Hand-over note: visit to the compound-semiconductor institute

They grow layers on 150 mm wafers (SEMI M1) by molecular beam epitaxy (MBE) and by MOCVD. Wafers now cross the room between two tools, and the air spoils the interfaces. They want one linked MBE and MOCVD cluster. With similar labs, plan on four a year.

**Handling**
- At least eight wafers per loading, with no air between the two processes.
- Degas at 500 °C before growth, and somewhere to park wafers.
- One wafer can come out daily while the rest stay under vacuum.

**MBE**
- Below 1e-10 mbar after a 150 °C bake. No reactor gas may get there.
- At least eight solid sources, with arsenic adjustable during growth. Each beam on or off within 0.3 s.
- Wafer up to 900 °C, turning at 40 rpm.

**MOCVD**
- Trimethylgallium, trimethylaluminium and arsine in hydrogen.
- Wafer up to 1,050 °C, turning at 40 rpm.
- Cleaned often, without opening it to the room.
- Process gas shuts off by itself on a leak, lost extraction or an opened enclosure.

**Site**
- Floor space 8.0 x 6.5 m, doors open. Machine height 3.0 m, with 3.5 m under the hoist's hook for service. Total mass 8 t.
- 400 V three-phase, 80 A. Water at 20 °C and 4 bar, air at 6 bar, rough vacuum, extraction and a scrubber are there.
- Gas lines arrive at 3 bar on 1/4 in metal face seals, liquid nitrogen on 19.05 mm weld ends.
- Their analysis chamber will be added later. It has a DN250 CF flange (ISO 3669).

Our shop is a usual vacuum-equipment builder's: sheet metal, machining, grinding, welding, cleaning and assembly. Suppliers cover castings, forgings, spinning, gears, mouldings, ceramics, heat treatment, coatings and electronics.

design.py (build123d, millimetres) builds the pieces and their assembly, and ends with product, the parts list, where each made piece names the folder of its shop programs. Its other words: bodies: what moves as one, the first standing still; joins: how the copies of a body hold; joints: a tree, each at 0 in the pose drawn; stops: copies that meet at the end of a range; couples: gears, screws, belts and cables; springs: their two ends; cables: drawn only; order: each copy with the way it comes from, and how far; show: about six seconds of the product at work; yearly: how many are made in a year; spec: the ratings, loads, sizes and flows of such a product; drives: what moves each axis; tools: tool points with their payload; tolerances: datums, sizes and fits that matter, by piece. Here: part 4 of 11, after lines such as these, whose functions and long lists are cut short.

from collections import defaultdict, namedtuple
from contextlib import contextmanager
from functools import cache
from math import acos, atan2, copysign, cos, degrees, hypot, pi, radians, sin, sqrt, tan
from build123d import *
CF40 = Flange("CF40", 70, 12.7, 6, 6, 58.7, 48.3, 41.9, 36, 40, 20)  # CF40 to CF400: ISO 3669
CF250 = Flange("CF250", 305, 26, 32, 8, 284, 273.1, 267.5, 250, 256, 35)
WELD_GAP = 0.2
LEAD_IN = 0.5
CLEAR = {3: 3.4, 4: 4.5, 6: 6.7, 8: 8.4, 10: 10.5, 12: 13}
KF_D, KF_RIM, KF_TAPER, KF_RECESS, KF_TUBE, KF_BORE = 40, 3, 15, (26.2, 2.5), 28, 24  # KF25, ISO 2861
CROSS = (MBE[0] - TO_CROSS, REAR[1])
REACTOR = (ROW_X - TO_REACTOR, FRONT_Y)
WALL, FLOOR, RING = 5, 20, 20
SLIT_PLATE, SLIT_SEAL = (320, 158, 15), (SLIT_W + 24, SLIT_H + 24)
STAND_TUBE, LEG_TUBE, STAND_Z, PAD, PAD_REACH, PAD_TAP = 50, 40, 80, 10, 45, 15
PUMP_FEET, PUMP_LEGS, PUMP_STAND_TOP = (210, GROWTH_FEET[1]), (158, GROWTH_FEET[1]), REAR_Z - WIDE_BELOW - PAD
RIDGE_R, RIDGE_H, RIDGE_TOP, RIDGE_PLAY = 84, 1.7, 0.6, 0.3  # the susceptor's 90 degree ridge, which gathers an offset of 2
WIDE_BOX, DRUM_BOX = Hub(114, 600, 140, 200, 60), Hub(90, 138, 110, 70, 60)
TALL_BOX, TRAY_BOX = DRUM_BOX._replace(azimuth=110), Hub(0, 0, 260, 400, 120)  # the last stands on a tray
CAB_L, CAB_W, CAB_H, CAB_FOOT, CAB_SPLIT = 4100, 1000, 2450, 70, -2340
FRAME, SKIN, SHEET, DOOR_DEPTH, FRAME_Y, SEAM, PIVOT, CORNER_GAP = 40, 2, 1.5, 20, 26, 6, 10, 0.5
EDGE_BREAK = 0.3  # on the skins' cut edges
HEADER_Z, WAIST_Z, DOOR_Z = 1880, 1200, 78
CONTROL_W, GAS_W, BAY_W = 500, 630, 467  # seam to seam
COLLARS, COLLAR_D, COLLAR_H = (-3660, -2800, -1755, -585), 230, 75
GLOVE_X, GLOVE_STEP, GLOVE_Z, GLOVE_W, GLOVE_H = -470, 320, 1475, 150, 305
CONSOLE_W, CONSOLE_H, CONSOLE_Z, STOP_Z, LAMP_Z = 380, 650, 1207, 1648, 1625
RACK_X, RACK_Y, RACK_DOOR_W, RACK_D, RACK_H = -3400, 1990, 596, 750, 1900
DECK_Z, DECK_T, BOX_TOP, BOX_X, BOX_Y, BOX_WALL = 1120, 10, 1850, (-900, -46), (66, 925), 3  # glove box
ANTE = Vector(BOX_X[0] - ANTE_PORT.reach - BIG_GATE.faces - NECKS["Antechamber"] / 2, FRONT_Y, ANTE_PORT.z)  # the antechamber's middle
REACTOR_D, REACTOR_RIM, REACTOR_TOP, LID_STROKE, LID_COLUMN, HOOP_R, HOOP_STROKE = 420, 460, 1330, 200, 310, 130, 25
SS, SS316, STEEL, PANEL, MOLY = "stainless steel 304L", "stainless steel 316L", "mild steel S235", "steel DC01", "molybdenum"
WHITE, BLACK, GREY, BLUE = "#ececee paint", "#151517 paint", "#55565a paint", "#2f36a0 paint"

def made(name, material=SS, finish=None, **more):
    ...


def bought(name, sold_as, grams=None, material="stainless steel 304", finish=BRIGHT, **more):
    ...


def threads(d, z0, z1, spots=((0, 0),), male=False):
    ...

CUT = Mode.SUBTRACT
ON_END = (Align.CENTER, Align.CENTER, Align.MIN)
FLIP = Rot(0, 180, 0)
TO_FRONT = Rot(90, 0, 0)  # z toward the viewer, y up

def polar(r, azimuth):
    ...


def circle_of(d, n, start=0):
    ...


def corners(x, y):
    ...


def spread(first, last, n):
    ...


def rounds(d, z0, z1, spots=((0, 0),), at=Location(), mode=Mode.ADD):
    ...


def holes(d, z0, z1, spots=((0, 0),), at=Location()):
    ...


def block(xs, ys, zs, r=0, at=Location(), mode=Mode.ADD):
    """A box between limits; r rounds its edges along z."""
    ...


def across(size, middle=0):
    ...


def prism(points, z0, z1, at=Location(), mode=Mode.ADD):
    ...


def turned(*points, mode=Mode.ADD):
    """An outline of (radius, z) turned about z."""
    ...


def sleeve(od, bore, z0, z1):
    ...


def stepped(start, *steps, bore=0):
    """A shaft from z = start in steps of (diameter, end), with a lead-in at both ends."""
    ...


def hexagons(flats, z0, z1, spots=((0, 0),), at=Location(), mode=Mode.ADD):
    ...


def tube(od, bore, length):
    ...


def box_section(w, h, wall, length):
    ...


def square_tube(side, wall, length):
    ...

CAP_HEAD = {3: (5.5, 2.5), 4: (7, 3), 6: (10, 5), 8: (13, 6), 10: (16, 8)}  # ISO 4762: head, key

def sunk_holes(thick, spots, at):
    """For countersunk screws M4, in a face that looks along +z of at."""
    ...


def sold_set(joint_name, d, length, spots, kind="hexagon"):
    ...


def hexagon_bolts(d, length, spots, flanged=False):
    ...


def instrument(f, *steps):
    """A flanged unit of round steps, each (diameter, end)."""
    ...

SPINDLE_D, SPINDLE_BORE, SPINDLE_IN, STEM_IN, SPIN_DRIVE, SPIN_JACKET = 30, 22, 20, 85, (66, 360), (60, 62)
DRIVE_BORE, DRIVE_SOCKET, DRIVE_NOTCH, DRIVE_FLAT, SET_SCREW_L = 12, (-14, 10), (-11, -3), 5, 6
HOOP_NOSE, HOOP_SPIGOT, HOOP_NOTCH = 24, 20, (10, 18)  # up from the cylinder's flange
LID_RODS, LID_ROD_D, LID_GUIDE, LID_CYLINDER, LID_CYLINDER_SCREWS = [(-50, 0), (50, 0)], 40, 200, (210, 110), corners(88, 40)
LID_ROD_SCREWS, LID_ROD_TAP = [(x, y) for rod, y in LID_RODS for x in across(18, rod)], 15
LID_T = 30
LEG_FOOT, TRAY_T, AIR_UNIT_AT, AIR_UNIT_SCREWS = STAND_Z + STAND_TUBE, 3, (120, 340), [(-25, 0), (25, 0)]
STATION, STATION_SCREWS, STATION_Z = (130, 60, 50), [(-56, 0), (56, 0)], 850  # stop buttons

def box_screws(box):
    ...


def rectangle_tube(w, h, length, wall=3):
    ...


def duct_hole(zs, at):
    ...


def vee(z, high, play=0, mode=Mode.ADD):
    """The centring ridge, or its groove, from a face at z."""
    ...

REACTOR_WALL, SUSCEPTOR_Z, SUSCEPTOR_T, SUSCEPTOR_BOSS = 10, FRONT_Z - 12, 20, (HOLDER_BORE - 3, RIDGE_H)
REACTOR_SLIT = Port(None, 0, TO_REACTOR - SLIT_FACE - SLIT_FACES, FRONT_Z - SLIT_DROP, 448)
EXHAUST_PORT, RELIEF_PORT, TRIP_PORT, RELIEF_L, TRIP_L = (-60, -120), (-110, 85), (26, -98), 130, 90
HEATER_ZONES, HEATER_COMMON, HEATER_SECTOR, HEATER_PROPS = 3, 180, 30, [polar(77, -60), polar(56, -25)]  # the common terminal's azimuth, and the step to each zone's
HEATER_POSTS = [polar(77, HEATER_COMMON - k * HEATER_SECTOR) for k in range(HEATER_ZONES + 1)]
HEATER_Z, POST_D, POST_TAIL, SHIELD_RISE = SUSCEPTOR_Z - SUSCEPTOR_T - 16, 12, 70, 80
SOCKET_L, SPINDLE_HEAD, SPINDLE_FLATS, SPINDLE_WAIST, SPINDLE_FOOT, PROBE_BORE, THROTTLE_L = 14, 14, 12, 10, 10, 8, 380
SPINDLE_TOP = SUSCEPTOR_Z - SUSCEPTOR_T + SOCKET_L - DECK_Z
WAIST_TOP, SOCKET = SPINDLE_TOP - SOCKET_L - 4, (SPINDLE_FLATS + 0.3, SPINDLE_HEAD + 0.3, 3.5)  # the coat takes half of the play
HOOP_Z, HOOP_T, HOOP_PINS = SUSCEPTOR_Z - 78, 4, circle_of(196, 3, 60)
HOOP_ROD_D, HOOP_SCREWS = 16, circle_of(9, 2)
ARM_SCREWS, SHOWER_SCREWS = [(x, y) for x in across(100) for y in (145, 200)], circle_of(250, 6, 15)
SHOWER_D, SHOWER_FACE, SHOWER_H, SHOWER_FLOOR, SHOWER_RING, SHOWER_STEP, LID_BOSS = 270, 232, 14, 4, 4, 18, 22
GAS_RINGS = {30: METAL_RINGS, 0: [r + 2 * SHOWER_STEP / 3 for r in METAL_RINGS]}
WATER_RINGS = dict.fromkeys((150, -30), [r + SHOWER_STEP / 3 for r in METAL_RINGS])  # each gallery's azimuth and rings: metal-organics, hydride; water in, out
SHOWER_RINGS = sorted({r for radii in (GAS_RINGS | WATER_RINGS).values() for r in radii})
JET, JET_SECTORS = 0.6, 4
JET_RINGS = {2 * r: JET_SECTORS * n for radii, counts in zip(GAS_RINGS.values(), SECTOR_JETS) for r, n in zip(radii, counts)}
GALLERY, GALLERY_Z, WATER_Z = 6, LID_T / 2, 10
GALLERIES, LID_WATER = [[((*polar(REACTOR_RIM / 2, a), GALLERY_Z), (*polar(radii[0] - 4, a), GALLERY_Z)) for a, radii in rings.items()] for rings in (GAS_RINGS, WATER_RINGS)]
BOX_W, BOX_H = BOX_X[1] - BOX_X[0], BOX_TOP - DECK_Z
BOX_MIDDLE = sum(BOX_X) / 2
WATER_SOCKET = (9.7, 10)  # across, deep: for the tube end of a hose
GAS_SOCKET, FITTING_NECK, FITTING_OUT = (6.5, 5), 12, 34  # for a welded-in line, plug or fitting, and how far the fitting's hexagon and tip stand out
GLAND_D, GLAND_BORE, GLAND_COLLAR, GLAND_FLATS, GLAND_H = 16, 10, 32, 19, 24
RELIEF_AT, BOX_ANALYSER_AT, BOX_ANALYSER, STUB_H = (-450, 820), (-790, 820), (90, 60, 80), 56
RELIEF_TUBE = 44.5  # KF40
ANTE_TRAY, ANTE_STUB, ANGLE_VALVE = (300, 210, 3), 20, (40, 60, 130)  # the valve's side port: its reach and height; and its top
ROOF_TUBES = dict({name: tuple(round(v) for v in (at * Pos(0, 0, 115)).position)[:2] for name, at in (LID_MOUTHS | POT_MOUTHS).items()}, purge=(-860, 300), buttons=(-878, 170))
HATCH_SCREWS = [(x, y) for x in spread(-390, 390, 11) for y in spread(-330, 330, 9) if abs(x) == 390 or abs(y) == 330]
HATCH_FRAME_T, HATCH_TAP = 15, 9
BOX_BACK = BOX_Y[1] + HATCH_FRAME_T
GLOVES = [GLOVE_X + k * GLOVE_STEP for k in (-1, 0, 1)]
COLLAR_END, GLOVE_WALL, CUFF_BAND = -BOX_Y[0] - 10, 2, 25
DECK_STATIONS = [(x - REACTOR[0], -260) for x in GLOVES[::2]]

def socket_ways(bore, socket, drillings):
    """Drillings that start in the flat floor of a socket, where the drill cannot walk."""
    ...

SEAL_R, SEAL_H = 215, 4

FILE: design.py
DOVETAIL = [(2.4, 0), (4, 0.5 - SEAL_H), (3.6, -SEAL_H)]  # it keeps the ring when the lid lifts
RIM_GROOVE = [(SEAL_R + side * r, z) for side in (1, -1) for r, z in DOVETAIL[::side]]


@made("Reactor rim", SS316)
def make_reactor_rim():
    with BuildPart() as rim:
        sleeve(REACTOR_RIM, REACTOR_D - 2 * REACTOR_WALL, -FLOOR, 0)
        turned(*RIM_GROOVE, mode=CUT)
    return rim.part


@bought("Reactor seal", "O-ring 425 x 5.3 FFKM, as squeezed in its groove", 60, "rubber FKM", "black rubber")
def make_reactor_seal():
    with BuildPart() as ring:
        with BuildSketch(Plane.XZ) as cord:
            with Locations((SEAL_R, -SEAL_H / 2)):
                SlotOverall(6.2, SEAL_H)
        revolve(cord.sketch, Axis.Z)
    return ring.part


@made("Reactor lid", SS316)
def make_reactor_lid():
    """Two galleries feed the showerhead's gas rings in turn; two more take water to and from the rings between them."""
    with BuildPart() as lid:
        rounds(REACTOR_RIM, 0, LID_T)
        rounds(SHOWER_D, -LID_BOSS, 0)
        socket_ways(GALLERY - 1, GAS_SOCKET, GALLERIES)
        socket_ways(GALLERY, WATER_SOCKET, LID_WATER)
        holes(SHOWER_RING, -LID_BOSS, GALLERY_Z, [polar(r, a) for a, radii in (GAS_RINGS | WATER_RINGS).items() for r in radii])
        holes(8, LID_T - 14, LID_T, ARM_SCREWS)
        holes(6, -LID_BOSS, 14 - LID_BOSS, SHOWER_SCREWS)
    return lid.part


@made("Showerhead", SS316)
def make_showerhead():
    """Its lapped top is screwed and vacuum-brazed to the lid. Water runs on its floor between the gas rings, and the two gases first meet under the jets, which reach beyond the holder."""
    with BuildPart() as head:
        turned((0, -SHOWER_H), (SHOWER_FACE / 2, -SHOWER_H), (SHOWER_FACE / 2, -10), (SHOWER_D / 2, -10), (SHOWER_D / 2, 0), (0, 0))
        for inner, outer in [across(SHOWER_RING, r) for r in SHOWER_RINGS]:
            turned((inner, 0), (outer, 0), (outer, SHOWER_FLOOR - SHOWER_H), (inner, SHOWER_FLOOR - SHOWER_H), mode=CUT)
        holes(JET, -SHOWER_H, SHOWER_FLOOR - SHOWER_H, [spot for circle, n in JET_RINGS.items() for spot in circle_of(circle, n)])
        holes(CLEAR[6], -10, 0, SHOWER_SCREWS)
    return head.part


@made("Lid arm", SS, "stainless")
def make_lid_arm():
    with BuildPart() as arm:
        block(across(160), (125, LID_COLUMN + 25), (0, 20), 10)
        holes(9, 0, 20, ARM_SCREWS)
        holes(9, 0, 20, LID_ROD_SCREWS, Pos(0, LID_COLUMN))
    return arm.part


@made("Susceptor", "graphite", "dark grey plastic")
def make_susceptor():
    """Its ridge centres the holder, and its boss rises through the clip to carry the wafer; its socket takes the flats of the spindle. It has no hub, so that the heater reaches its middle."""
    with BuildPart() as susceptor:
        rounds(SUSCEPTOR_BOSS[0], 0, SUSCEPTOR_BOSS[1])
        chamfer(susceptor.edges().sort_by(Axis.Z)[-1], LEAD_IN)
        rounds(180, -SUSCEPTOR_T, 0)
        vee(0, RIDGE_H)
        block(across(SOCKET[0]), across(SOCKET[1]), (-SUSCEPTOR_T, SOCKET_L - SUSCEPTOR_T), SOCKET[2], mode=CUT)
    return susceptor.part


@made("Susceptor spindle", MOLY, threads=threads(30, -SPINDLE_IN, 0, male=True))
def make_susceptor_spindle():
    """The thin waist draws little heat from the middle of the susceptor, and holds it back from the drive."""
    with BuildPart() as spindle:
        stepped(-SPINDLE_IN, (SPINDLE_D, SPINDLE_FOOT), (SPINDLE_WAIST, WAIST_TOP), (SPINDLE_HEAD, SPINDLE_TOP), bore=PROBE_BORE)
        for turn in (0, 180):
            block((SPINDLE_FLATS / 2, SPINDLE_HEAD), across(SPINDLE_HEAD), (SPINDLE_TOP - SOCKET_L - 1, SPINDLE_TOP), at=Rot(0, 0, turn), mode=CUT)
    return spindle.part


@bought("Reactor thermocouple", "double thermocouple type C in a molybdenum sheath 6, on a plug M16", 70, MOLY, threads=threads(16, 61, STEM_IN, male=True))
def make_reactor_thermocouple():
    """It stands still inside the spindle; one element controls, the other cuts out."""
    with BuildPart() as probe:
        stepped(2 - SPINDLE_TOP, (6, 61), (16, STEM_IN))
    return probe.part


HEATER_D, HEATER_BORE, HEATER_T, HEATER_SLIT, TRACK_STEPS = 172, 20, 6, 2, (6, 14, 6)  # narrow zones make up what the spindle and the rim lose


def heater_slits():
    """Arcs (radius, first and last azimuth) and spokes (azimuth, first and last radius)."""
    start, outer, arcs, spokes = HEATER_COMMON + HEATER_SECTOR / 2, (HEATER_BORE - HEATER_SLIT) / 2, [], []
    for zone, pitch in enumerate(TRACK_STEPS):
        inner, first, second, outer = [outer + pitch * k for k in range(4)]
        end = start + 360 - HEATER_SECTOR * (zone + 1)
        spokes += [(start, first, outer), (end, inner, (HEATER_D + HEATER_SLIT) / 2)]
        if outer < HEATER_D / 2:
            arcs.append((outer, start, end - HEATER_SECTOR))
        else:
            end -= HEATER_SECTOR
            spokes.append((end, inner, second))
        arcs += [(first, start, end - degrees(pitch / first)), (second, start + degrees(pitch / second), end)]
    return arcs, spokes


@made("Reactor heater", "graphite", "dark grey plastic")
def make_reactor_heater():
    """Three ring zones on a common spoke, each fed and trimmed by itself: its current runs round, back and round again to its own post."""
    arcs, spokes = heater_slits()
    with BuildPart() as heater:
        sleeve(HEATER_D, HEATER_BORE, 0, HEATER_T)
        with BuildSketch() as slits:
            for r, first, last in arcs:
                SlotArc(Edge.make_three_point_arc(*[polar(r, a) for a in spread(first, last, 3)]), HEATER_SLIT)
            for azimuth, first, last in spokes:
                SlotCenterPoint(polar((first + last) / 2, azimuth), polar(last, azimuth), HEATER_SLIT)
        extrude(slits.sketch, HEATER_T, dir=(0, 0, 1), mode=CUT)
        holes(CLEAR[6], 0, HEATER_T, HEATER_POSTS)
    return heater.part


@made("Heat shield", MOLY)
def make_heat_shield():
    with BuildPart() as shield:
        sleeve(182, HEATER_BORE, 0, 1)
        holes(14.4, 0, 1, HEATER_POSTS + HEATER_PROPS)
    return shield.part


POST_H = HEATER_Z - DECK_Z - FLOOR


@bought("Heater post", "weld-in current feedthrough 200 A, molybdenum rod in ceramic sleeves", 380, MOLY, threads=threads(6, POST_H, POST_H - 10))
def make_heater_post():
    with BuildPart() as post:
        stepped(-FLOOR - POST_TAIL, (POST_D, 0), (22, SHIELD_RISE), (14, POST_H))
        holes(6, POST_H - 10, POST_H)
    return post.part


@bought("Heater stand-off", f"boron nitride stand-off 22 x {POST_H} on a stainless weld foot", 110, SS316, "white plastic")
def make_heater_stand_off():
    """Two carry the shield and the outer zones opposite the posts."""
    with BuildPart() as prop:
        stepped(0, (22, SHIELD_RISE), (14, POST_H))
    return prop.part


@made("Holder hoop", MOLY)
def make_holder_hoop():
    """It stays under the heat shield; three posts like the cradles' lift the holder off the susceptor."""
    with BuildPart() as hoop:
        sleeve(216, 184, 0, HOOP_T)
        block((-HOOP_R - 10, -100), across(24), (0, HOOP_T), 5)
        sunk_holes(HOOP_T, HOOP_PINS, Rot(180, 0, 0))
        holes(CLEAR[3], 0, HOOP_T, HOOP_SCREWS, Pos(-HOOP_R, 0))
    return hoop.part


@made("Hoop rod", MOLY)
def make_hoop_rod():
    """The cylinder's set screw stands in its notch and aims it. The hoop is centred within the play of its two screws, which then lock it."""
    top = HOOP_Z - DECK_Z
    with BuildPart() as rod:
        stepped(HOOP_NOSE - HOOP_SPIGOT, (DRIVE_BORE, HOOP_NOSE), (HOOP_ROD_D, top))
        block(across(DRIVE_BORE), (DRIVE_FLAT, DRIVE_BORE), HOOP_NOTCH, mode=CUT)
        holes(3, top - 11, top, HOOP_SCREWS)
    return rod.part

@bought("Throttle valve", "exhaust throttle valve CF40 with particle filter and pressure controller, 24 V", 3500)
def make_throttle_valve():
    with BuildPart() as valve:
        instrument(CF40, (40, 70), (90, 120), (40, 150), (110, THROTTLE_L - 30), (40, THROTTLE_L))
        holes(CF40.bore, 0, THROTTLE_L)
    return valve.part


@bought("Reactor relief valve", "vacuum-tight relief check valve CF40, FFKM seat, opens at 25 mbar, 100 slm, face seal outlet 1/2", 900, SS316)
def make_reactor_relief_valve():
    """It leads past filter, valves and pump into the exhaust, well before the pressure could lift the lid."""
    with BuildPart() as valve:
        instrument(CF40, (40, 50), (46, RELIEF_L - 20), (22, RELIEF_L))
        holes(34, 0, 60)
        holes(10.2, 70, RELIEF_L)
    return valve.part


@bought("Pressure switch", "vacuum-tight diaphragm pressure switch CF40, opens at 10 mbar over the room, 24 V", 450, SS316)
def make_pressure_switch():
    with BuildPart() as switch:
        instrument(CF40, (20, 35), (44, TRIP_L))
        holes(16, 0, 40)
    return switch.part


@made("Glove box deck", SS, "stainless")
def make_glove_box_deck():
    with BuildPart() as deck:
        block([x - REACTOR[0] for x in (-SKIN - FRAME - POST_STEP, -SKIN)], [y - REACTOR[1] for y in (BOX_Y[0], BOX_BACK)], (-DECK_T, 0))
        holes(360, -DECK_T, 0)
        holes(LID_ROD_D + 2, -DECK_T, 0, LID_RODS, Pos(0, LID_COLUMN))
        holes(9, -DECK_T, 0, LID_CYLINDER_SCREWS, Pos(0, LID_COLUMN))
        for spot in DECK_STATIONS:
            holes(6, -DECK_T, 0, STATION_SCREWS, Pos(*spot))
    return deck.part


def box_side():
    """x runs toward the back of the cabinet, y up from the deck."""
    block((BOX_Y[0] + BOX_WALL, BOX_Y[1]), (0, BOX_H), (0, BOX_WALL))


@made("Glove box right wall", SS, "stainless")
def make_glove_box_right_wall():
    with BuildPart() as wall:
        box_side()
        duct_hole((0, BOX_WALL), Pos(REACTOR[1], REACTOR_SLIT.z - DECK_Z))
    return wall.part


@made("Glove box left wall", SS, "stainless")
def make_glove_box_left_wall():
    with BuildPart() as wall:
        box_side()
        holes(CF250.tube + WELD_GAP, 0, BOX_WALL, [(ANTE.Y, ANTE.Z - DECK_Z)])
    return wall.part


def ovals(grow, z0, z1, spots=((0, 0),), at=Location(), mode=Mode.ADD):
    with BuildSketch(Plane(at * Pos(0, 0, z0))) as plan:
        with Locations(*spots):
            SlotOverall(GLOVE_H + grow, GLOVE_W + grow, rotation=90)
    extrude(plan.sketch, z1 - z0, mode=mode)


@made("Glove box front wall", SS, "stainless")
def make_glove_box_front_wall():
    with BuildPart() as wall:
        block(across(BOX_W), (0, BOX_H), (-BOX_WALL, 0))
        ovals(4 + WELD_GAP, -BOX_WALL, 0, [(x - BOX_MIDDLE, GLOVE_Z - DECK_Z) for x in GLOVES], mode=CUT)
    return wall.part


@made("Glove box roof", SS, "stainless")
def make_glove_box_roof():
    with BuildPart() as roof:
        block(across(BOX_W), (0, BOX_BACK - BOX_Y[0]), (0, BOX_WALL))
        holes(GLAND_D + WELD_GAP, 0, BOX_WALL, ROOF_TUBES.values(), Pos(-BOX_MIDDLE, -BOX_Y[0]))
        holes(KF_TUBE + WELD_GAP, 0, BOX_WALL, [BOX_ANALYSER_AT], Pos(-BOX_MIDDLE, -BOX_Y[0]))
        holes(RELIEF_TUBE + WELD_GAP, 0, BOX_WALL, [RELIEF_AT], Pos(-BOX_MIDDLE, -BOX_Y[0]))
    return roof.part


def hatch_plate(w, h, thick, screw, opening):
    with BuildPart() as plate:
        block(across(w), across(h), (0, thick))
        if opening:
            block(across(740), across(620), (0, thick), 20, mode=CUT)
        holes(screw, thick - HATCH_TAP, thick, HATCH_SCREWS)
    return plate.part


@made("Glove box hatch frame", SS, "stainless")
def make_glove_box_hatch_frame():
    """Its threads are blind, so that none leads past the gasket."""
    return hatch_plate(BOX_W, BOX_H, HATCH_FRAME_T, 6, True)


@made("Glove box hatch seal", "rubber FKM", "black rubber")
def make_glove_box_hatch_seal():
    return hatch_plate(810, 690, 2, CLEAR[6], True)


@made("Glove box hatch", SS, "stainless")
def make_glove_box_hatch():
    return hatch_plate(810, 690, BOX_WALL, CLEAR[6], False)


@bought("Hatch bolt set", **sold_set("for a hatch", 6, 12, HATCH_SCREWS))
def make_hatch_bolt_set():
    return hexagon_bolts(6, 12, HATCH_SCREWS)


@bought("Tube gland", "weld-in gas-tight gland with FKM insert, for tubes of 4 to 10", 46, SS316)
def make_tube_gland():
    """Its collar is welded to a sheet whose face is z = 0; the nut shuts the insert round the tube."""
    with BuildPart() as gland:
        rounds(GLAND_D, -2 * BOX_WALL, GLAND_H)
        rounds(GLAND_COLLAR, 0, 2)
        hexagons(GLAND_FLATS, 2, 8)
        hexagons(GLAND_FLATS, GLAND_H / 2, GLAND_H - 1)
        holes(GLAND_BORE, -2 * BOX_WALL, GLAND_H)
    return gland.part


def clamped_stub():
    """A KF25 stub that is welded into the roof, with its clamp."""
    stepped(-BOX_WALL - 3, (KF_TUBE, 20), (56, 36), (KF_TUBE, STUB_H))
    block((0, 46), across(14), (22, 34), 3)


@bought("Relief valve", "two-way glove box relief valve KF40 with weld stub and clamp: opens outward at 3 mbar, and inward at 5 mbar, 100 m3/h at 12 mbar", 750)
def make_relief_valve():
    """The purge nitrogen leaves through it into the exhausted cabinet. As a vacuum breaker it passes all that the process pump can draw."""
    with BuildPart() as valve:
        stepped(-BOX_WALL - 3, (RELIEF_TUBE, 20), (72, 36), (RELIEF_TUBE, STUB_H), (90, STUB_H + 55))
        block((0, 54), across(14), (22, 34), 3)
        holes(40, -BOX_WALL - 3, STUB_H + 47)
        for turn in (0, 90):
            holes(25, -45, 45, [(0, STUB_H + 30)], Rot(0, 0, turn) * TO_FRONT)
    return valve.part


@bought("Glove box analyser", "oxygen, moisture and hydrogen analyser KF25 with weld stub and clamp, 24 V 6 W", 950, "aluminium", "aluminium")
def make_glove_box_analyser():
    wide, deep, high = BOX_ANALYSER
    with BuildPart() as analyser:
        clamped_stub()
        block(across(wide), across(deep), (STUB_H - 1, STUB_H + high), 8)
        rounds(18, -45, 0)
    return analyser.part


@bought("Angle valve", "solenoid angle valve KF16 with weld stub and clamp, shut without current, 24 V 10 W", 700)
def make_angle_valve():
    reach, level, top = ANGLE_VALVE
    with BuildPart() as valve:
        stepped(-4, (ANTE_STUB, 20), (44, 34), (ANTE_STUB, 42), (36, 80), (44, top))
        rounds(ANTE_STUB, 0, reach, [(0, level)], TO_FRONT)
        holes(16, -4, level - 10)
    return valve.part


@made("Antechamber tray", SS, "stainless")
def make_antechamber_tray():
    """It lies on its long edges in the bore, and is drawn out over the reactor by a finger slot."""
    long, wide, thick = ANTE_TRAY
    with BuildPart() as tray:
        block(across(long), across(wide), (0, thick), 12)
        for x in across(long - 50):
            block(across(22, x), across(90), (0, thick), 10, mode=CUT)
    return tray.part


@made("Glove collar", SS, "stainless")
def make_glove_collar():
    with BuildPart() as collar:
        ovals(4, COLLAR_END, -SKIN)
        ovals(0, COLLAR_END, 0, mode=CUT)
    return collar.part


@bought("Glove", "butyl glove with oval beaded cuff, 150 x 305, and its expanding band clamp, rolled in", 610, "rubber", "#3a3a3c plastic")
def make_glove():
    """Its bead lies behind the collar's inner edge; the band's screw spreads the cuff against the collar."""
    with BuildPart() as glove:
        ovals(0, -170, 0)
        fillet(glove.edges().group_by(Axis.Z)[0], 60)
        ovals(1.6, COLLAR_END - 6, COLLAR_END)
        with BuildPart(mode=CUT) as room:
            ovals(-2 * GLOVE_WALL, -168, 0)
            fillet(room.edges().group_by(Axis.Z)[0], 58)
        with BuildPart():
            ovals(-GLOVE_WALL, COLLAR_END, COLLAR_END + CUFF_BAND)
            ovals(-3.5 * GLOVE_WALL, COLLAR_END, COLLAR_END + CUFF_BAND, mode=CUT)
            block(across(20), (GLOVE_H / 2 - 12, GLOVE_H / 2 - 3), (COLLAR_END + 5, COLLAR_END + CUFF_BAND - 5))
    return glove.part


# ---------------------------------------------------------------- cabinets

GAS_FRAME, REACTOR_FRAME = (SKIN - CAB_L, CAB_SPLIT), (CAB_SPLIT, -SKIN)
FRAME_YS = (FRAME_Y + FRAME / 2, CAB_W - SKIN - FRAME / 2)
POST_STEP = FRAME_YS[1] - FRAME_YS[0]  # square bays, so that one rail fits along and across
RAIL_ZS = (CAB_FOOT + FRAME / 2, CAB_H - SKIN - FRAME / 2)
GAS_POSTS = [GAS_FRAME[0] + FRAME / 2, CONTROL_W - CAB_L, GAS_FRAME[1] - FRAME / 2]
REACTOR_POSTS = [REACTOR_FRAME[0] + FRAME / 2, *[REACTOR_FRAME[1] - FRAME / 2 - k * POST_STEP for k in (2, 1, 0)]]
SILL_XS = [GAS_POSTS[0], *across(100, CAB_SPLIT), *REACTOR_POSTS[2:]]
GAS_MULLION = sum(GAS_POSTS[1:]) / 2  # one more post at the back
REAR_BAYS = {"Narrow rear panel": [GAS_POSTS[:2], (GAS_POSTS[2], REACTOR_POSTS[1])], "Gas rear panel": [(GAS_POSTS[1], GAS_MULLION), (GAS_MULLION, GAS_POSTS[2])],
             "Rear panel": [REACTOR_POSTS[1:3], REACTOR_POSTS[2:]]}
REAR_MIDDLE, REAR_EDGE, REAR_IN, REAR_ZS = sum(RAIL_ZS) / 2, 10, 200, spread(-1100, 1100, 9)  # a row of screws stands so far beside its post's middle, and has one further in on each rail
REAR_SCREWS = [*[(0, z) for z in REAR_ZS], *[(REAR_IN, z - REAR_MIDDLE) for z in RAIL_ZS]]
TALL_DOOR_H, LOW_DOOR_H = HEADER_Z - SEAM / 2 - DOOR_Z, WAIST_Z - SEAM / 2 - DOOR_Z
HEADER_H, MIDDLE_H = CAB_H - SKIN - HEADER_Z - SEAM / 2, HEADER_Z - WAIST_Z - SEAM
CONTROL_DOOR_W = CONTROL_W - SKIN - 1.5 * SEAM
RACK_DOOR_H = RACK_H - SKIN - SEAM - DOOR_Z
RACK_W, DOUBLE_RACK_W = [doors * (RACK_DOOR_W + SEAM) + SEAM + 2 * SKIN for doors in (1, 2)]
RACKS_L = DOUBLE_RACK_W + SEAM + RACK_W
RACK_FEET = spread(40, RACKS_L - 40, 3)
DOOR_LOCKS, LOCK_W, LOCK_SCREWS = [CAB_SPLIT - 130 - k * GAS_W for k in (2, 1, 0)], 90, across(112)  # behind the control and gas doors
PANEL_HOLE = 22.3  # IEC 60947-5-1

# What stands on a console, from its middle, and on the control door, from the console's axis and the floor
SCREEN_AT, SCREEN = (-20, 55), (250, 200)
READOUTS, READOUT = [(x, -255) for x in (-122, 0, 122)], 92
PILOT_D, BUTTON_D, METER_CUTOUT, STEM_L = 29, 36, (22, 136), 40
PILOTS, BUTTONS = [(x, 240) for x in spread(-130, 110, 5)], [(-70, -130), (-25, -130), (50, -130)]
CONSOLE_X, RACK_CONSOLE_X, STOP_AT, LAMP_AT = 222, 262, (196, STOP_Z), (-172, LAMP_Z)
METERS, KNOBS, ISOLATOR_AT = [(x, 597) for x in spread(-110, 115, 4)], [(-58, 453), (82, 453)], (206, 420)
EARTH_AT, STUD_L = (-150, 300), 20
TIE_X, TIE_DEPTH, TIE_BAR, TIE_FEET = -140, 103, (12, 3), (360, 780, 1720)  # inside the control door


def frame_tube(length):
    return square_tube(FRAME, 2, length)


@made("Frame rail", STEEL, GREY)
def make_frame_rail():
    with BuildPart() as rail:
        box_section(FRAME, FRAME, 2, CAB_L - 2 * SKIN)
        holes(3.3, -FRAME / 2, 0, [(0, x + side * (REAR_EDGE + REAR_IN) - GAS_FRAME[0]) for bays in REAR_BAYS.values() for bay in bays for x, side in zip(bay, (1, -1))], TO_FRONT)
    return rail.part


@made("Frame post", STEEL, GREY)
def make_frame_post():
    """At the back its holes take the panels' screws."""
    long = RAIL_ZS[1] - RAIL_ZS[0] - FRAME
    with BuildPart() as post:
        add(frame_tube(long))
        holes(3.3, -FRAME / 2, 0, [(x, long / 2 + z) for x in across(2 * REAR_EDGE) for z in REAR_ZS], TO_FRONT)
    return post.part


def lock_lintel(left, right):
    with BuildPart() as lintel:
        box_section(FRAME, FRAME, 2, right - left - FRAME)
        for x in [lock + screw for lock in DOOR_LOCKS for screw in LOCK_SCREWS if left < lock < right]:
            holes(3.3, 0, FRAME / 2, at=Pos(0, 0, x - left - FRAME / 2) * Rot(0, 90, 0))
    return lintel.part


@made("Control lintel", STEEL, GREY)
def make_control_lintel():
    return lock_lintel(*GAS_POSTS[:2])


@made("Gas lintel", STEEL, GREY)
def make_gas_lintel():
    return lock_lintel(*GAS_POSTS[1:])


@made("Cross rail", STEEL, GREY)
def make_cross_rail():
    return frame_tube(POST_STEP - FRAME)


@made("Cabinet sill", STEEL, GREY)
def make_cabinet_sill():
    with BuildPart() as sill:
        block(across(FRAME), (FRAME_Y, CAB_W - SKIN), (0, 20))
        holes(16, 0, 20, [(0, y) for y in FRAME_YS])
    return sill.part


@bought("Cabinet foot", "levelling foot M16x50 with lock nut, plate 70, stainless", 300, threads=threads(16, CAB_FOOT - 20, 68, male=True))
def make_cabinet_foot():
    with BuildPart() as foot:
        turned((0, 0), (35, 0), (35, 8), (22, 16), (8, 20), (8, 68), (0, 68))
        hexagons(24, 18, 32)
        hexagons(24, CAB_FOOT - 33, CAB_FOOT - 20)
    return foot.part


def tapping_threads(spots, first, last):
    return [{"male": True, "d": 4.2, "pitch": -1.4, "from": [x, y, first], "to": [x, y, last]} for x, y in spots]


def tapping_screws(spots, at=Location()):
    """ISO 7049 ST4.2x13."""
    with BuildPart(mode=Mode.PRIVATE) as screw:
        turned((0, -13), (2.1, -13), (2.1, 0), (4, 0), (4, 2), (2.6, 3.1), (0, 3.1))
    with Locations(*[at * Pos(*spot) for spot in spots]):
        add(screw.part)


@bought("Panel screw set", f"{len(REAR_SCREWS)} pan head tapping screws ISO 7049 ST4.2x13", 20, "steel", "zinc steel", threads=tapping_threads(REAR_SCREWS, 0, -13))
def make_panel_screw_set():
    with BuildPart() as row:
        tapping_screws(REAR_SCREWS)
    return row.part


def folded_tray(w, h, depth, thick=SKIN):
    """A sheet from x = 0 to w and y = 0 to h with its face on z = 0, and four edges folded toward -z; the corners stay open."""
    bend = 2 * thick
    for plane, wide, long in ((Plane((w / 2, h / 2, 0), (1, 0, 0), (0, -1, 0)), w, h), (Plane((w / 2, h / 2, 0), (0, 1, 0), (1, 0, 0)), h, w)):
        with BuildSketch(plane) as channel:
            with Locations((0, -depth)):
                RectangleRounded(wide, 2 * depth, bend)
                RectangleRounded(wide - 2 * thick, 2 * (depth - thick), thick, mode=CUT)
                Rectangle(wide, depth, align=(Align.CENTER, Align.MAX), mode=CUT)
        extrude(channel.sketch, long / 2 - bend - CORNER_GAP, both=True)


def open_edges(skin, openings=True, outline=True):
    """The cut edges that a hand meets, as wires: openings in the outer face, and a flat skin's outline on both faces."""
    faces = skin.faces().filter_by(Plane.XY).sort_by(Axis.Z)
    return [*faces[-1].inner_wires()] * openings + [faces[k].outer_wire() for k in (-1, 0)] * outline


def break_edges(skin, **which):
    chamfer([edge for wire in open_edges(skin, **which) for edge in wire.edges()], EDGE_BREAK)


def fixed_panel(w, h):
    with BuildPart() as panel:
        folded_tray(w, h, FRAME_Y)
    return panel.part


def door_leaf(w, h):
    folded_tray(w, h, DOOR_DEPTH)
    holes(PIVOT_D + 0.3, -h, 0, [(PIVOT, -PIVOT)], TO_FRONT)
    holes(PIVOT_D + 0.3, -SKIN, 0, [(PIVOT + STOP_R, -PIVOT)], TO_FRONT)


def plain_door(w, h):
    with BuildPart() as door:
        door_leaf(w, h)
    return door.part


def console_openings(at):
    block(across(CONSOLE_W - 24), across(CONSOLE_H - 24, CONSOLE_Z), (-SKIN, 0), 5, at, CUT)
    holes(PANEL_HOLE, -SKIN, 0, [STOP_AT, LAMP_AT], at)


@made("Control door", PANEL, WHITE)
def make_control_door():
    with BuildPart() as door:
        door_leaf(CONTROL_DOOR_W, TALL_DOOR_H)
        console_openings(Pos(CONSOLE_X, -DOOR_Z))
        holes(PANEL_HOLE, -SKIN, 0, [*KNOBS, ISOLATOR_AT], Pos(CONSOLE_X, -DOOR_Z))
        for x, y in METERS:
            block(across(METER_CUTOUT[0], CONSOLE_X + x), across(METER_CUTOUT[1], y - DOOR_Z), (-SKIN, 0), mode=CUT)
    return door.part


@made("Gas door", PANEL, WHITE)
def make_gas_door():
    return plain_door(GAS_W - SEAM, TALL_DOOR_H)


@made("Tall door", PANEL, WHITE)
def make_tall_door():
    return plain_door(BAY_W - SEAM, TALL_DOOR_H)


@made("Low door", PANEL, WHITE)
def make_low_door():
    return plain_door(BAY_W - SEAM, LOW_DOOR_H)


@made("Rack door", PANEL, WHITE)
def make_rack_door():
    with BuildPart() as door:
        door_leaf(RACK_DOOR_W, RACK_DOOR_H)
        with BuildSketch():
            with Locations((RACK_DOOR_W / 2, 200), (RACK_DOOR_W / 2, RACK_DOOR_H - 200)):
                with GridLocations(140, 20, 3, 8):
                    SlotOverall(120, 8)
        extrude(amount=-SKIN, mode=CUT)
        break_edges(door, outline=False)
    return door.part


@made("Control header", PANEL, WHITE)
def make_control_header():
    return fixed_panel(CONTROL_W - SKIN - SEAM / 2, HEADER_H)


@made("Gas header", PANEL, WHITE)
def make_gas_header():
    return fixed_panel(2 * GAS_W - SEAM, HEADER_H)


@made("Reactor header", PANEL, WHITE)
def make_reactor_header():
    return fixed_panel(-CAB_SPLIT / 2 - SEAM, HEADER_H)


@made("Middle panel", PANEL, WHITE)
def make_middle_panel():
    return fixed_panel(2 * BAY_W - SEAM, MIDDLE_H)


GLOVE_PANEL_X = CAB_SPLIT + 3 * BAY_W + SEAM / 2


@made("Glove panel", PANEL, WHITE)
def make_glove_panel():
    with BuildPart() as panel:
        folded_tray(-GLOVE_PANEL_X - SKIN, MIDDLE_H, FRAME_Y)
        ovals(0.4, -SKIN, 0, [(x - GLOVE_PANEL_X, GLOVE_Z - WAIST_Z - SEAM / 2) for x in GLOVES], mode=CUT)
    return panel.part


END_ZS = dict(low=(CAB_FOOT, WAIST_Z - SEAM / 2), middle=(WAIST_Z + SEAM / 2, HEADER_Z - SEAM / 2), top=(HEADER_Z + SEAM / 2, CAB_H - SKIN))


def end_panel(zs, slit=False):
    """x runs toward the back of the cabinet, y up from the panel's lower edge."""
    with BuildPart() as panel:
        block((0, CAB_W), (0, zs[1] - zs[0]), (0, SKIN))
        if slit:
            block(across(SLIT_PLATE[0] + 4, REACTOR[1]), across(SLIT_PLATE[1] + 4, REACTOR_SLIT.z - zs[0]), (0, SKIN), 10, mode=CUT)
        break_edges(panel)
    return panel.part


@made("Low end panel", PANEL, WHITE)
def make_low_end_panel():
    return end_panel(END_ZS["low"], slit=True)


@made("Middle end panel", PANEL, WHITE)
def make_middle_end_panel():
    return end_panel(END_ZS["middle"], slit=True)


@made("Top end panel", PANEL, WHITE)
def make_top_end_panel():
    return end_panel(END_ZS["top"])


@made("Far end panel", PANEL, WHITE)
def make_far_end_panel():
    return end_panel((CAB_FOOT, END_ZS["middle"][1]))


def rear_panel(name):
    """It lies on two posts and both rails, and is screwed to them all round; its slots allow for the welded frame."""
    wide = sum(right - left for left, right in REAR_BAYS[name]) / len(REAR_BAYS[name])
    with BuildPart() as panel:
        block(across(wide - 2), (CAB_FOOT, CAB_H - SKIN - 1), (0, SKIN))
        with BuildSketch():
            with Locations(*[(side * (wide / 2 - REAR_EDGE - x), REAR_MIDDLE + z) for x, z in REAR_SCREWS for side in (1, -1)]):
                SlotOverall(9, 5)
            with Locations((0, 260)):
                with GridLocations(140, 20, int(wide / 200), 6):
                    SlotOverall(120, 8)
        extrude(amount=SKIN, mode=CUT)
        break_edges(panel)
    return panel.part


@made("Narrow rear panel", PANEL, WHITE)
def make_narrow_rear_panel():
    return rear_panel("Narrow rear panel")


@made("Gas rear panel", PANEL, WHITE)
def make_gas_rear_panel():
    return rear_panel("Gas rear panel")


@made("Rear panel", PANEL, WHITE)
def make_rear_panel():
    return rear_panel("Rear panel")


GAS_ROOF, REACTOR_ROOF = (-CAB_L, CAB_SPLIT - SEAM / 2), (CAB_SPLIT + SEAM / 2, 0)


def roof_sheet(xs):
    """With a grille under each exhaust collar."""
    with BuildPart() as roof:
        block((0, xs[1] - xs[0]), (0, CAB_W), (0, SKIN))
        with BuildSketch():
            for y in spread(-90, 90, 10):
                with Locations(*[(x - xs[0], CAB_W / 2 + y) for x in COLLARS if xs[0] < x < xs[1]]):
                    SlotOverall(round(2 * sqrt(105**2 - y**2)), 7)
        extrude(amount=SKIN, mode=CUT)
        break_edges(roof)
    return roof.part


@made("Gas roof", PANEL, WHITE)
def make_gas_roof():
    return roof_sheet(GAS_ROOF)


@made("Reactor roof", PANEL, WHITE)
def make_reactor_roof():
    return roof_sheet(REACTOR_ROOF)


@made("Exhaust collar", STEEL, WHITE)
def make_exhaust_collar():
    """A bead keeps the duct's hose on."""
    with BuildPart() as collar:
        sleeve(COLLAR_D, COLLAR_D - 6, 0, COLLAR_H)
        turned(*[(COLLAR_D / 2 + r, COLLAR_H / 2 + z) for r, z in ((0, -6), (4, -2), (4, 2), (0, 6))])
    return collar.part


BRACKET_T, PIVOT_D, PIVOT_PIN, STEP_T, STOP_R, DOOR_SHOE = 4, 6, 6, 10, 35, ((-7, 48), (-6, 10), (0, 20))
PIVOT_SHOULDER = (8, 12)  # ISO 7379


def pivot_bracket(thick, *outline):
    with BuildSketch() as plan:
        Polygon(*outline, align=None)
        fillet(plan.vertices().filter_by(lambda corner: corner.Y < FRAME_Y - PIVOT - 1), 3.5)
    extrude(plan.sketch, thick)


@made("Lower pivot bracket", STEEL, WHITE)
def make_lower_pivot_bracket():
    """Its two milled faces set the door's end play. The head of a screw under the open door meets the upright edge of its horn."""
    edge, back = -CAP_HEAD[6][0] / 2, FRAME_Y - PIVOT
    with BuildPart() as bracket:
        pivot_bracket(STEP_T, (-15.5, back), (-15.5, -STOP_R - 6), (edge, -STOP_R - 6), (edge, 7 - STOP_R), (STOP_R - 9, -9), (STOP_R - 9, back))
        holes(PIVOT_SHOULDER[0] + 0.3, 0, STEP_T)
    return bracket.part


@made("Door shoe", STEEL, WHITE)
def make_door_shoe():
    """Welded into the door's corner, it takes the pivot screw and the stop screw."""
    with BuildPart() as shoe:
        block(*DOOR_SHOE)
        holes(6, *DOOR_SHOE[2], [(0, 0), (STOP_R, 0)])
    return shoe.part


@bought("Pivot screw", "socket shoulder screw ISO 7379 8 x 12, M6, with washer ISO 7089 8, stainless", 13, threads=threads(6, -PIVOT_SHOULDER[1], -PIVOT_SHOULDER[1] - 11, male=True))
def make_pivot_screw():
    """Its washer lies 0.4 under the bracket, so that the door cannot rise off its upper pin."""
    d, long = PIVOT_SHOULDER
    with BuildPart() as screw:
        stepped(-long - 11, (6, -long), (d, -1.6), (16, 0), (13, 5.5))
        hexagons(4, 2.5, 5.5, mode=CUT)
    return screw.part


@made("Upper pivot bracket", STEEL, WHITE)
def make_upper_pivot_bracket():
    """It reaches round the door's edge, under the top fold; the door is lowered on its pin."""
    with BuildPart() as bracket:
        pivot_bracket(BRACKET_T, (-6, -4.5), (70, -4.5), (70, FRAME_Y - PIVOT), (17, FRAME_Y - PIVOT), (17, 4.5), (-6, 4.5))
        stepped(1, (PIVOT_D, BRACKET_T + PIVOT_PIN))
    return bracket.part


@bought("Door magnet", "magnetic catch with a two-channel safety switch, 24 V", 9)
def make_door_magnet():
    with BuildPart() as catch:
        block(across(12), across(22), (0, FRAME_Y - DOOR_DEPTH), 2)
    return catch.part


@bought("Door lock", "electromagnetic guard lock, 500 N, with lock monitoring and two tapping screws, 24 V 5 W", 900, "steel", GREY,
        threads=tapping_threads([(x, 0) for x in LOCK_SCREWS], -3, 10))
def make_door_lock():
    """It hangs under a lintel, and holds the door's skin until the isolator is off or the gas is purged."""
    with BuildPart() as lock:
        block(across(LOCK_W), (SKIN - FRAME_YS[0], FRAME / 2), (-40, 0), 3)
        block(across(LOCK_W + 40), across(30), (-3, 0), 3)
        tapping_screws([(x, 0) for x in LOCK_SCREWS], Pos(0, 0, -3) * FLIP)
    return lock.part


@made("Rack side", PANEL, WHITE)
def make_rack_side():
    with BuildPart() as side:
        block((0, RACK_D), (0, RACK_H - SKIN - CAB_FOOT), (0, SKIN))
        break_edges(side)
    return side.part


def rack_roof(w):
    with BuildPart() as roof:
        block((0, w), (0, RACK_D), (0, SKIN))
        break_edges(roof)
    return roof.part


@made("Rack roof", PANEL, WHITE)
def make_rack_roof():
    return rack_roof(RACK_W)


@made("Double rack roof", PANEL, WHITE)
def make_double_rack_roof():
    return rack_roof(DOUBLE_RACK_W)


def rack_pan(w):
    """Looms and cooling air come up through two openings at the back."""
    with BuildPart() as pan:
        folded_tray(w - 2 * SKIN, RACK_D - 2 * FRAME_Y, FRAME)
        for x in (80, w - 2 * SKIN - 300):
            block((x, x + 220), (520, 640), (-SKIN, 0), 20, mode=CUT)
        break_edges(pan, outline=False)
    return pan.part


@made("Rack pan", PANEL, GREY)
def make_rack_pan():
    return rack_pan(RACK_W)


@made("Double rack pan", PANEL, GREY)
def make_double_rack_pan():
    return rack_pan(DOUBLE_RACK_W)


@made("Double rack front", PANEL, WHITE)
def make_double_rack_front():
    return fixed_panel(RACK_DOOR_W + SEAM, RACK_H - SKIN - CAB_FOOT)


@made("Rack front", PANEL, WHITE)
def make_rack_front():
    with BuildPart() as front:
        folded_tray(RACK_W - 2 * SKIN, RACK_H - SKIN - CAB_FOOT, FRAME_Y)
        console_openings(Pos(RACK_CONSOLE_X, -CAB_FOOT))
    return front.part


@made("Rack sill", STEEL, GREY)
def make_rack_sill():
    """A flat bar under both racks, tapped for their feet."""
    with BuildPart() as sill:
        block(across(FRAME), (0, RACKS_L), (0, 20))
        holes(16, 0, 20, [(0, y) for y in RACK_FEET])
    return sill.part


TRUNK_X = (RACK_X + RACK_D - 40, CROSS[0] - PUMP_FEET[0] + STAND_TUBE / 2)


@made("Cable trunk", STEEL, BLACK)
def make_cable_trunk():
    return rectangle_tube(150, 50, TRUNK_X[1] - TRUNK_X[0])


# ---------------------------------------------------------------- consoles

BEZEL = 3


@made("Console plate", "aluminium 5052-H32", GREY)
def make_console_plate():
    with BuildPart() as plate:
        block(across(CONSOLE_W), across(CONSOLE_H), (0, BEZEL), 8)
        block(across(SCREEN[0] - 14), across(SCREEN[1] - 14), (0, BEZEL), at=Pos(*SCREEN_AT), mode=CUT)
        for spot in READOUTS:
            block(across(READOUT), across(READOUT), (0, BEZEL), at=Pos(*spot), mode=CUT)  # IEC 61554
        holes(PILOT_D + 0.2, 0, BEZEL, PILOTS)
        holes(BUTTON_D + 0.2, 0, BEZEL, BUTTONS)
        break_edges(plate, openings=False)
    return plate.part


def clip_in(front, cutout, depth, panel=BEZEL):
    """A panel instrument with a spring catch on each side."""
    with BuildPart() as unit:
        block(across(front[0]), across(front[1]), (0, 6), 4)
        block(across(cutout[0] - 0.2), across(cutout[1] - 0.2), (-depth, 0))
        for s in (-1, 1):
            edge = cutout[0] / 2
            prism([(s * (edge - 1), -panel), (s * (edge + 0.6), -panel), (s * (edge - 1), -panel - 8)], -15, 15, TO_FRONT)
    return unit.part


@bought("Touch screen", "touch panel 12 in, 24 V 20 W, with spring catches", 1900, "ABS", "#6db3e8 plastic")
def make_touch_screen():
    return clip_in(SCREEN, [v - 14 for v in SCREEN], 45)


@bought("Temperature controller", "temperature controller 96 x 96, 24 V, with spring catches", 320, "ABS", "#d5e6f2 plastic")
def make_temperature_controller():
    return clip_in((98, 104), (READOUT, READOUT), 65)


PANEL_THREAD = threads(22, 0, -14, male=True)


def panel_stem():
    rounds(22, -14, 0)
    rounds(19, -STEM_L, -14)


@bought("Panel nut", "panel ring nut M22x1.5", 4, "PA6", "black plastic", threads=threads(22, 0, 6))
def make_panel_nut():
    return tube(29, 22, 6)


def key_bar(d, high, spots):
    """It clips into the console plate from behind."""
    (first, y), last = spots[0], spots[-1][0]
    with BuildPart() as bar:
        block((first - 22, last + 22), across(44, y), (-BEZEL - 25, -BEZEL), 4)
        rounds(d, -BEZEL, high, spots)
        chamfer(bar.edges().group_by(Axis.Z)[-1], 2)
        with Locations(*spots):
            Cone(d / 2 + 0.6, d / 2 - 0.1, 4, align=ON_END)
    return bar.part


@bought("Lamp bar", "annunciator with five LED lamps, 24 V, with spring catches", 160, "PC", "#c9c9c2 plastic")
def make_lamp_bar():
    return key_bar(PILOT_D, 10, PILOTS)


@bought("Button bar", "keypad with three lit push buttons, 24 V, with spring catches", 150, "PC", "#d8cf9a plastic")
def make_button_bar():
    return key_bar(BUTTON_D, 13, BUTTONS)


@bought("Stop button", "emergency stop button 22, mushroom 50, two contacts", 80, "PA6", "#5a1410 plastic", threads=PANEL_THREAD)
def make_stop_button():
    with BuildPart() as button:
        panel_stem()
        turned((0, 0), (16, 0), (16, 14), (27, 14), (27, 24), (18, 31), (0, 33))
    return button.part


def panel_knob(d):
    with BuildPart() as knob:
        panel_stem()
        rounds(d, 0, 12)
        block(across(10), across(d - 4), (12, 26), 3)
    return knob.part


@bought("Purge valve", "panel needle valve 1/4 with knob", 160, "brass", "black plastic", threads=PANEL_THREAD)
def make_purge_valve():
    return panel_knob(38)


@bought("Main switch", "rotary isolator switch 22, 3 poles, 400 V 80 A", 260, "PA6", "black plastic", threads=PANEL_THREAD)
def make_main_switch():
    return panel_knob(54)


@bought("Flow meter", "panel flow meter with float and needle valve, 150 long, with spring catches", 220, "acrylic", "black plastic")
def make_flow_meter():
    with BuildPart() as meter:
        add(clip_in((30, 150), METER_CUTOUT, STEM_L, SKIN))
        block(across(30), across(150), (0, 16), 4)
        block(across(14), across(110), (16, 21), 5)
    return meter.part


@bought("Signal tower", "wall-mounted signal tower 45, three lamps, 24 V", 350, "PC", "#9fb89a plastic", threads=PANEL_THREAD)
def make_signal_tower():
    upright = Pos(0, 0, 32) * Rot(-90, 0, 0)
    with BuildPart() as tower:
        panel_stem()
        block(across(40), across(40), (0, 50), 6)
        rounds(40, 15, 165, at=upright)
        for z in (35, 78, 121):
            rounds(46, z, z + 39, at=upright)
    return tower.part


@made("Cable tie bar", PANEL, WHITE)
def make_cable_tie_bar():
    """It stands on edge inside the control door, x inward and y up; all lines are tied to it before they cross the hinge."""
    wide, thick = TIE_BAR
    with BuildPart() as bar:
        block((TIE_DEPTH - wide, TIE_DEPTH), (TIE_FEET[0], TIE_FEET[-1]), across(thick))
        for z in TIE_FEET:
            block((SKIN, TIE_DEPTH), across(2 * wide, z), across(thick))
        fillet(bar.edges().filter_by(Axis.Z).filter_by_position(Axis.X, TIE_DEPTH - wide, TIE_DEPTH), 5)
    return bar.part


@bought("Earth stud", "weld-on earth boss 30 with stud M6, lug, lock washer and nut", 22, "steel", "steel")
def make_earth_stud():
    with BuildPart() as stud:
        stepped(0, (30, 3), (12, 5), (6, STUD_L))
        hexagons(10, 5, 10)
    return stud.part


# ---------------------------------------------------------------- connector boxes and rack supplies

RACK_UNIT, RACK_PANEL, RACK_WINDOW, RACK_PITCH = 44.45, 482.6, 450, 465  # IEC 60297, 19 inch
RACK_FRAME_X, RACK_FRAME_T, CHASSIS_D, RACK_FLOOR = RACK_X + 110, 3, 420, CAB_FOOT + FRAME
RACK_FRAME = (DOUBLE_RACK_W - 2 * SKIN, RACK_H - SKIN - FRAME - RACK_FLOOR)
RACK_BAYS = across(RACK_DOOR_W + SEAM, RACK_FRAME[0] / 2)
CHASSIS = {"Cell supply": 7, "Stage supply": 4, "High-voltage supply": 7, "Pump supply": 6, "Motion controller": 6,
           "Power distributor": 3, "Growth computer": 6}  # units high
RACK_STACKS = [["Pump supply", "High-voltage supply", "Motion controller"], ["Cell supply", "Cell supply", "Stage supply", "Power distributor"]]
COMPUTER_AT, AIR_WINDOW = (RACK_W / 2 - SKIN, 600), (1250, 1650)


def connector_box(box):
    """It stands on z = 0 on four captive screws; the lid is on top."""
    spots = box_screws(box._replace(azimuth=0, radius=0))
    with BuildPart() as case:
        block(across(box.long), across(box.wide), (0, box.high), 6)
        chamfer(case.edges().group_by(Axis.Z)[-1], 2)
        holes(14, 8, box.high, spots)
        rounds(10, 8, 14, spots)
        hexagons(5, 11, 14, spots, mode=CUT)
        rounds(6, -9, 0, spots)
    return case.part


def sold_box(box, sockets, grams, finish="aluminium"):
    return dict(sold_as=f"connector box {box.long} x {box.wide} x {box.high} with bus node 24 V, air distributor, {sockets} sockets and captive screws", grams=grams,
                material="aluminium", finish=finish, threads=threads(6, 0, -9, box_screws(box._replace(azimuth=0, radius=0)), male=True))


@bought("Small connector box", **sold_box(DRUM_BOX, 20, 650))
def make_small_connector_box():
    return connector_box(DRUM_BOX)


@bought("Connector box", **sold_box(WIDE_BOX, 36, 1900))
def make_connector_box():
    return connector_box(WIDE_BOX)


@bought("Large connector box", **sold_box(TRAY_BOX, 48, 8500, BLACK))
def make_large_connector_box():
    return connector_box(TRAY_BOX)


AIR_PORT_Z = 150


@bought("Air service unit", "filter regulator G3/8 with lockable shut-off valve, gauge and pressure switch 24 V, 6 bar, on a foot with captive screws", 1300, "aluminium", BLACK,
        threads=threads(6, 0, -9, AIR_UNIT_SCREWS, male=True))
def make_air_service_unit():
    with BuildPart() as regulator:
        block(across(70), (-12, 30), (0, 4), 3)
        block(across(36), (26, 30), (0, AIR_PORT_Z))
        block(across(110), (-24, 30), across(44, AIR_PORT_Z), 5)
        stepped(30, (12, 45), (44, AIR_PORT_Z + 50), (36, AIR_PORT_Z + 85))
        rounds(42, 0, 44, [(0, AIR_PORT_Z)], TO_FRONT)
        rounds(10, 4, 10, AIR_UNIT_SCREWS)
        rounds(6, -9, 0, AIR_UNIT_SCREWS)
    return regulator.part


def ear_screws(units):
    return corners(RACK_PITCH / 2, units * RACK_UNIT / 2 - 38.1)


def rack_places():
    """Each chassis with the middle of its panel on the rack's frame."""
    for x, stack in zip(RACK_BAYS, RACK_STACKS):
        for k, name in enumerate(stack):
            yield name, (x, 100 + RACK_UNIT * (sum(CHASSIS[below] + 1 for below in stack[:k]) + CHASSIS[name] / 2))


def rack_unit(name, sold_as, grams):
    return bought(name, f"19 inch {sold_as}, {CHASSIS[name]} U, with captive screws", grams, "steel", GREY, threads=threads(6, 0, -9, ear_screws(CHASSIS[name]), male=True))


def chassis(name, channels):
    """The back of its panel on z = 0; a display and a knob for each channel, and two handles."""
    high, row = CHASSIS[name] * RACK_UNIT - 0.8, spread(-200, 200, channels + 2)[1:-1]
    with BuildPart() as case:
        block(across(RACK_PANEL), across(high), (0, 3), 2)
        block(across(RACK_WINDOW - 8), across(high - 2), (-CHASSIS_D, 0))
        for x in row:
            block(across(52, x), (0, 36), (3, 6), 2)
        rounds(20, 3, 18, [(x, -28) for x in row])
        for x in across(420):
            block(across(10, x), across(high - 50), (3, 40))
            block(across(10, x), across(high - 70), (3, 30), mode=CUT)
        rounds(11, 3, 8, ear_screws(CHASSIS[name]))
        rounds(6, -9, 0, ear_screws(CHASSIS[name]))
    return case.part


@rack_unit("Cell supply", "heater supply with six two-zone PID controllers and over-temperature cut-outs, 400 V in, 12 x 60 V 10 A", 42000)
def make_cell_supply():
    return chassis("Cell supply", 6)


@rack_unit("Stage supply", "heater supply with six PID loops and over-temperature cut-outs, 400 V in, 4 x 220 V 15 A and 2 x 230 V 500 W, 9.5 kW in all", 31000)
def make_stage_supply():
    return chassis("Stage supply", 6)


@rack_unit("High-voltage supply", "high-voltage mainframe with interlocked coaxial outlets, 230 V in: five ion pump modules 7 kV 100 W and an electron gun module 30 kV 0.2 mA", 23000)
def make_high_voltage_supply():
    return chassis("High-voltage supply", 6)


@rack_unit("Pump supply", "supply for turbo, getter, sublimation and cryopumps, 400 V in, 24 V 65 A, 48 V 8 A, 230 V 5 A and 8 V 50 A", 36000)
def make_pump_supply():
    return chassis("Pump supply", 4)

@rack_unit("Motion controller", "motion controller with 18 servo and stepper drives and safe torque off, 230 V in, 48 V 20 A and 24 V 20 A", 21000)
def make_motion_controller():
    return chassis("Motion controller", 3)


@rack_unit("Power distributor", "power distributor 400 V 40 A with eight breakers, two contactors and a safety relay", 11000)
def make_power_distributor():
    return chassis("Power distributor", 3)


@rack_unit("Growth computer", "process computer with bus master and back-up battery, 230 V 400 W", 28000)
def make_growth_computer():
    return chassis("Growth computer", 2)


def rack_frame(w, places):
    """A window for each chassis, and one above each column of them for the cooling air."""
    with BuildPart() as frame:
        folded_tray(w, RACK_FRAME[1], 60, RACK_FRAME_T)
        for name, (x, y) in places:
            block(across(RACK_WINDOW, x), across(CHASSIS[name] * RACK_UNIT, y), (-RACK_FRAME_T, 0), 2, mode=CUT)
            holes(6, -RACK_FRAME_T, 0, ear_screws(CHASSIS[name]), Pos(x, y))
        for x in sorted({x for name, (x, y) in places}):
            block(across(RACK_WINDOW, x), AIR_WINDOW, (-RACK_FRAME_T, 0), 10, mode=CUT)
    return frame.part


@made("Rack frame", PANEL, GREY)
def make_rack_frame():
    return rack_frame(RACK_FRAME[0], list(rack_places()))
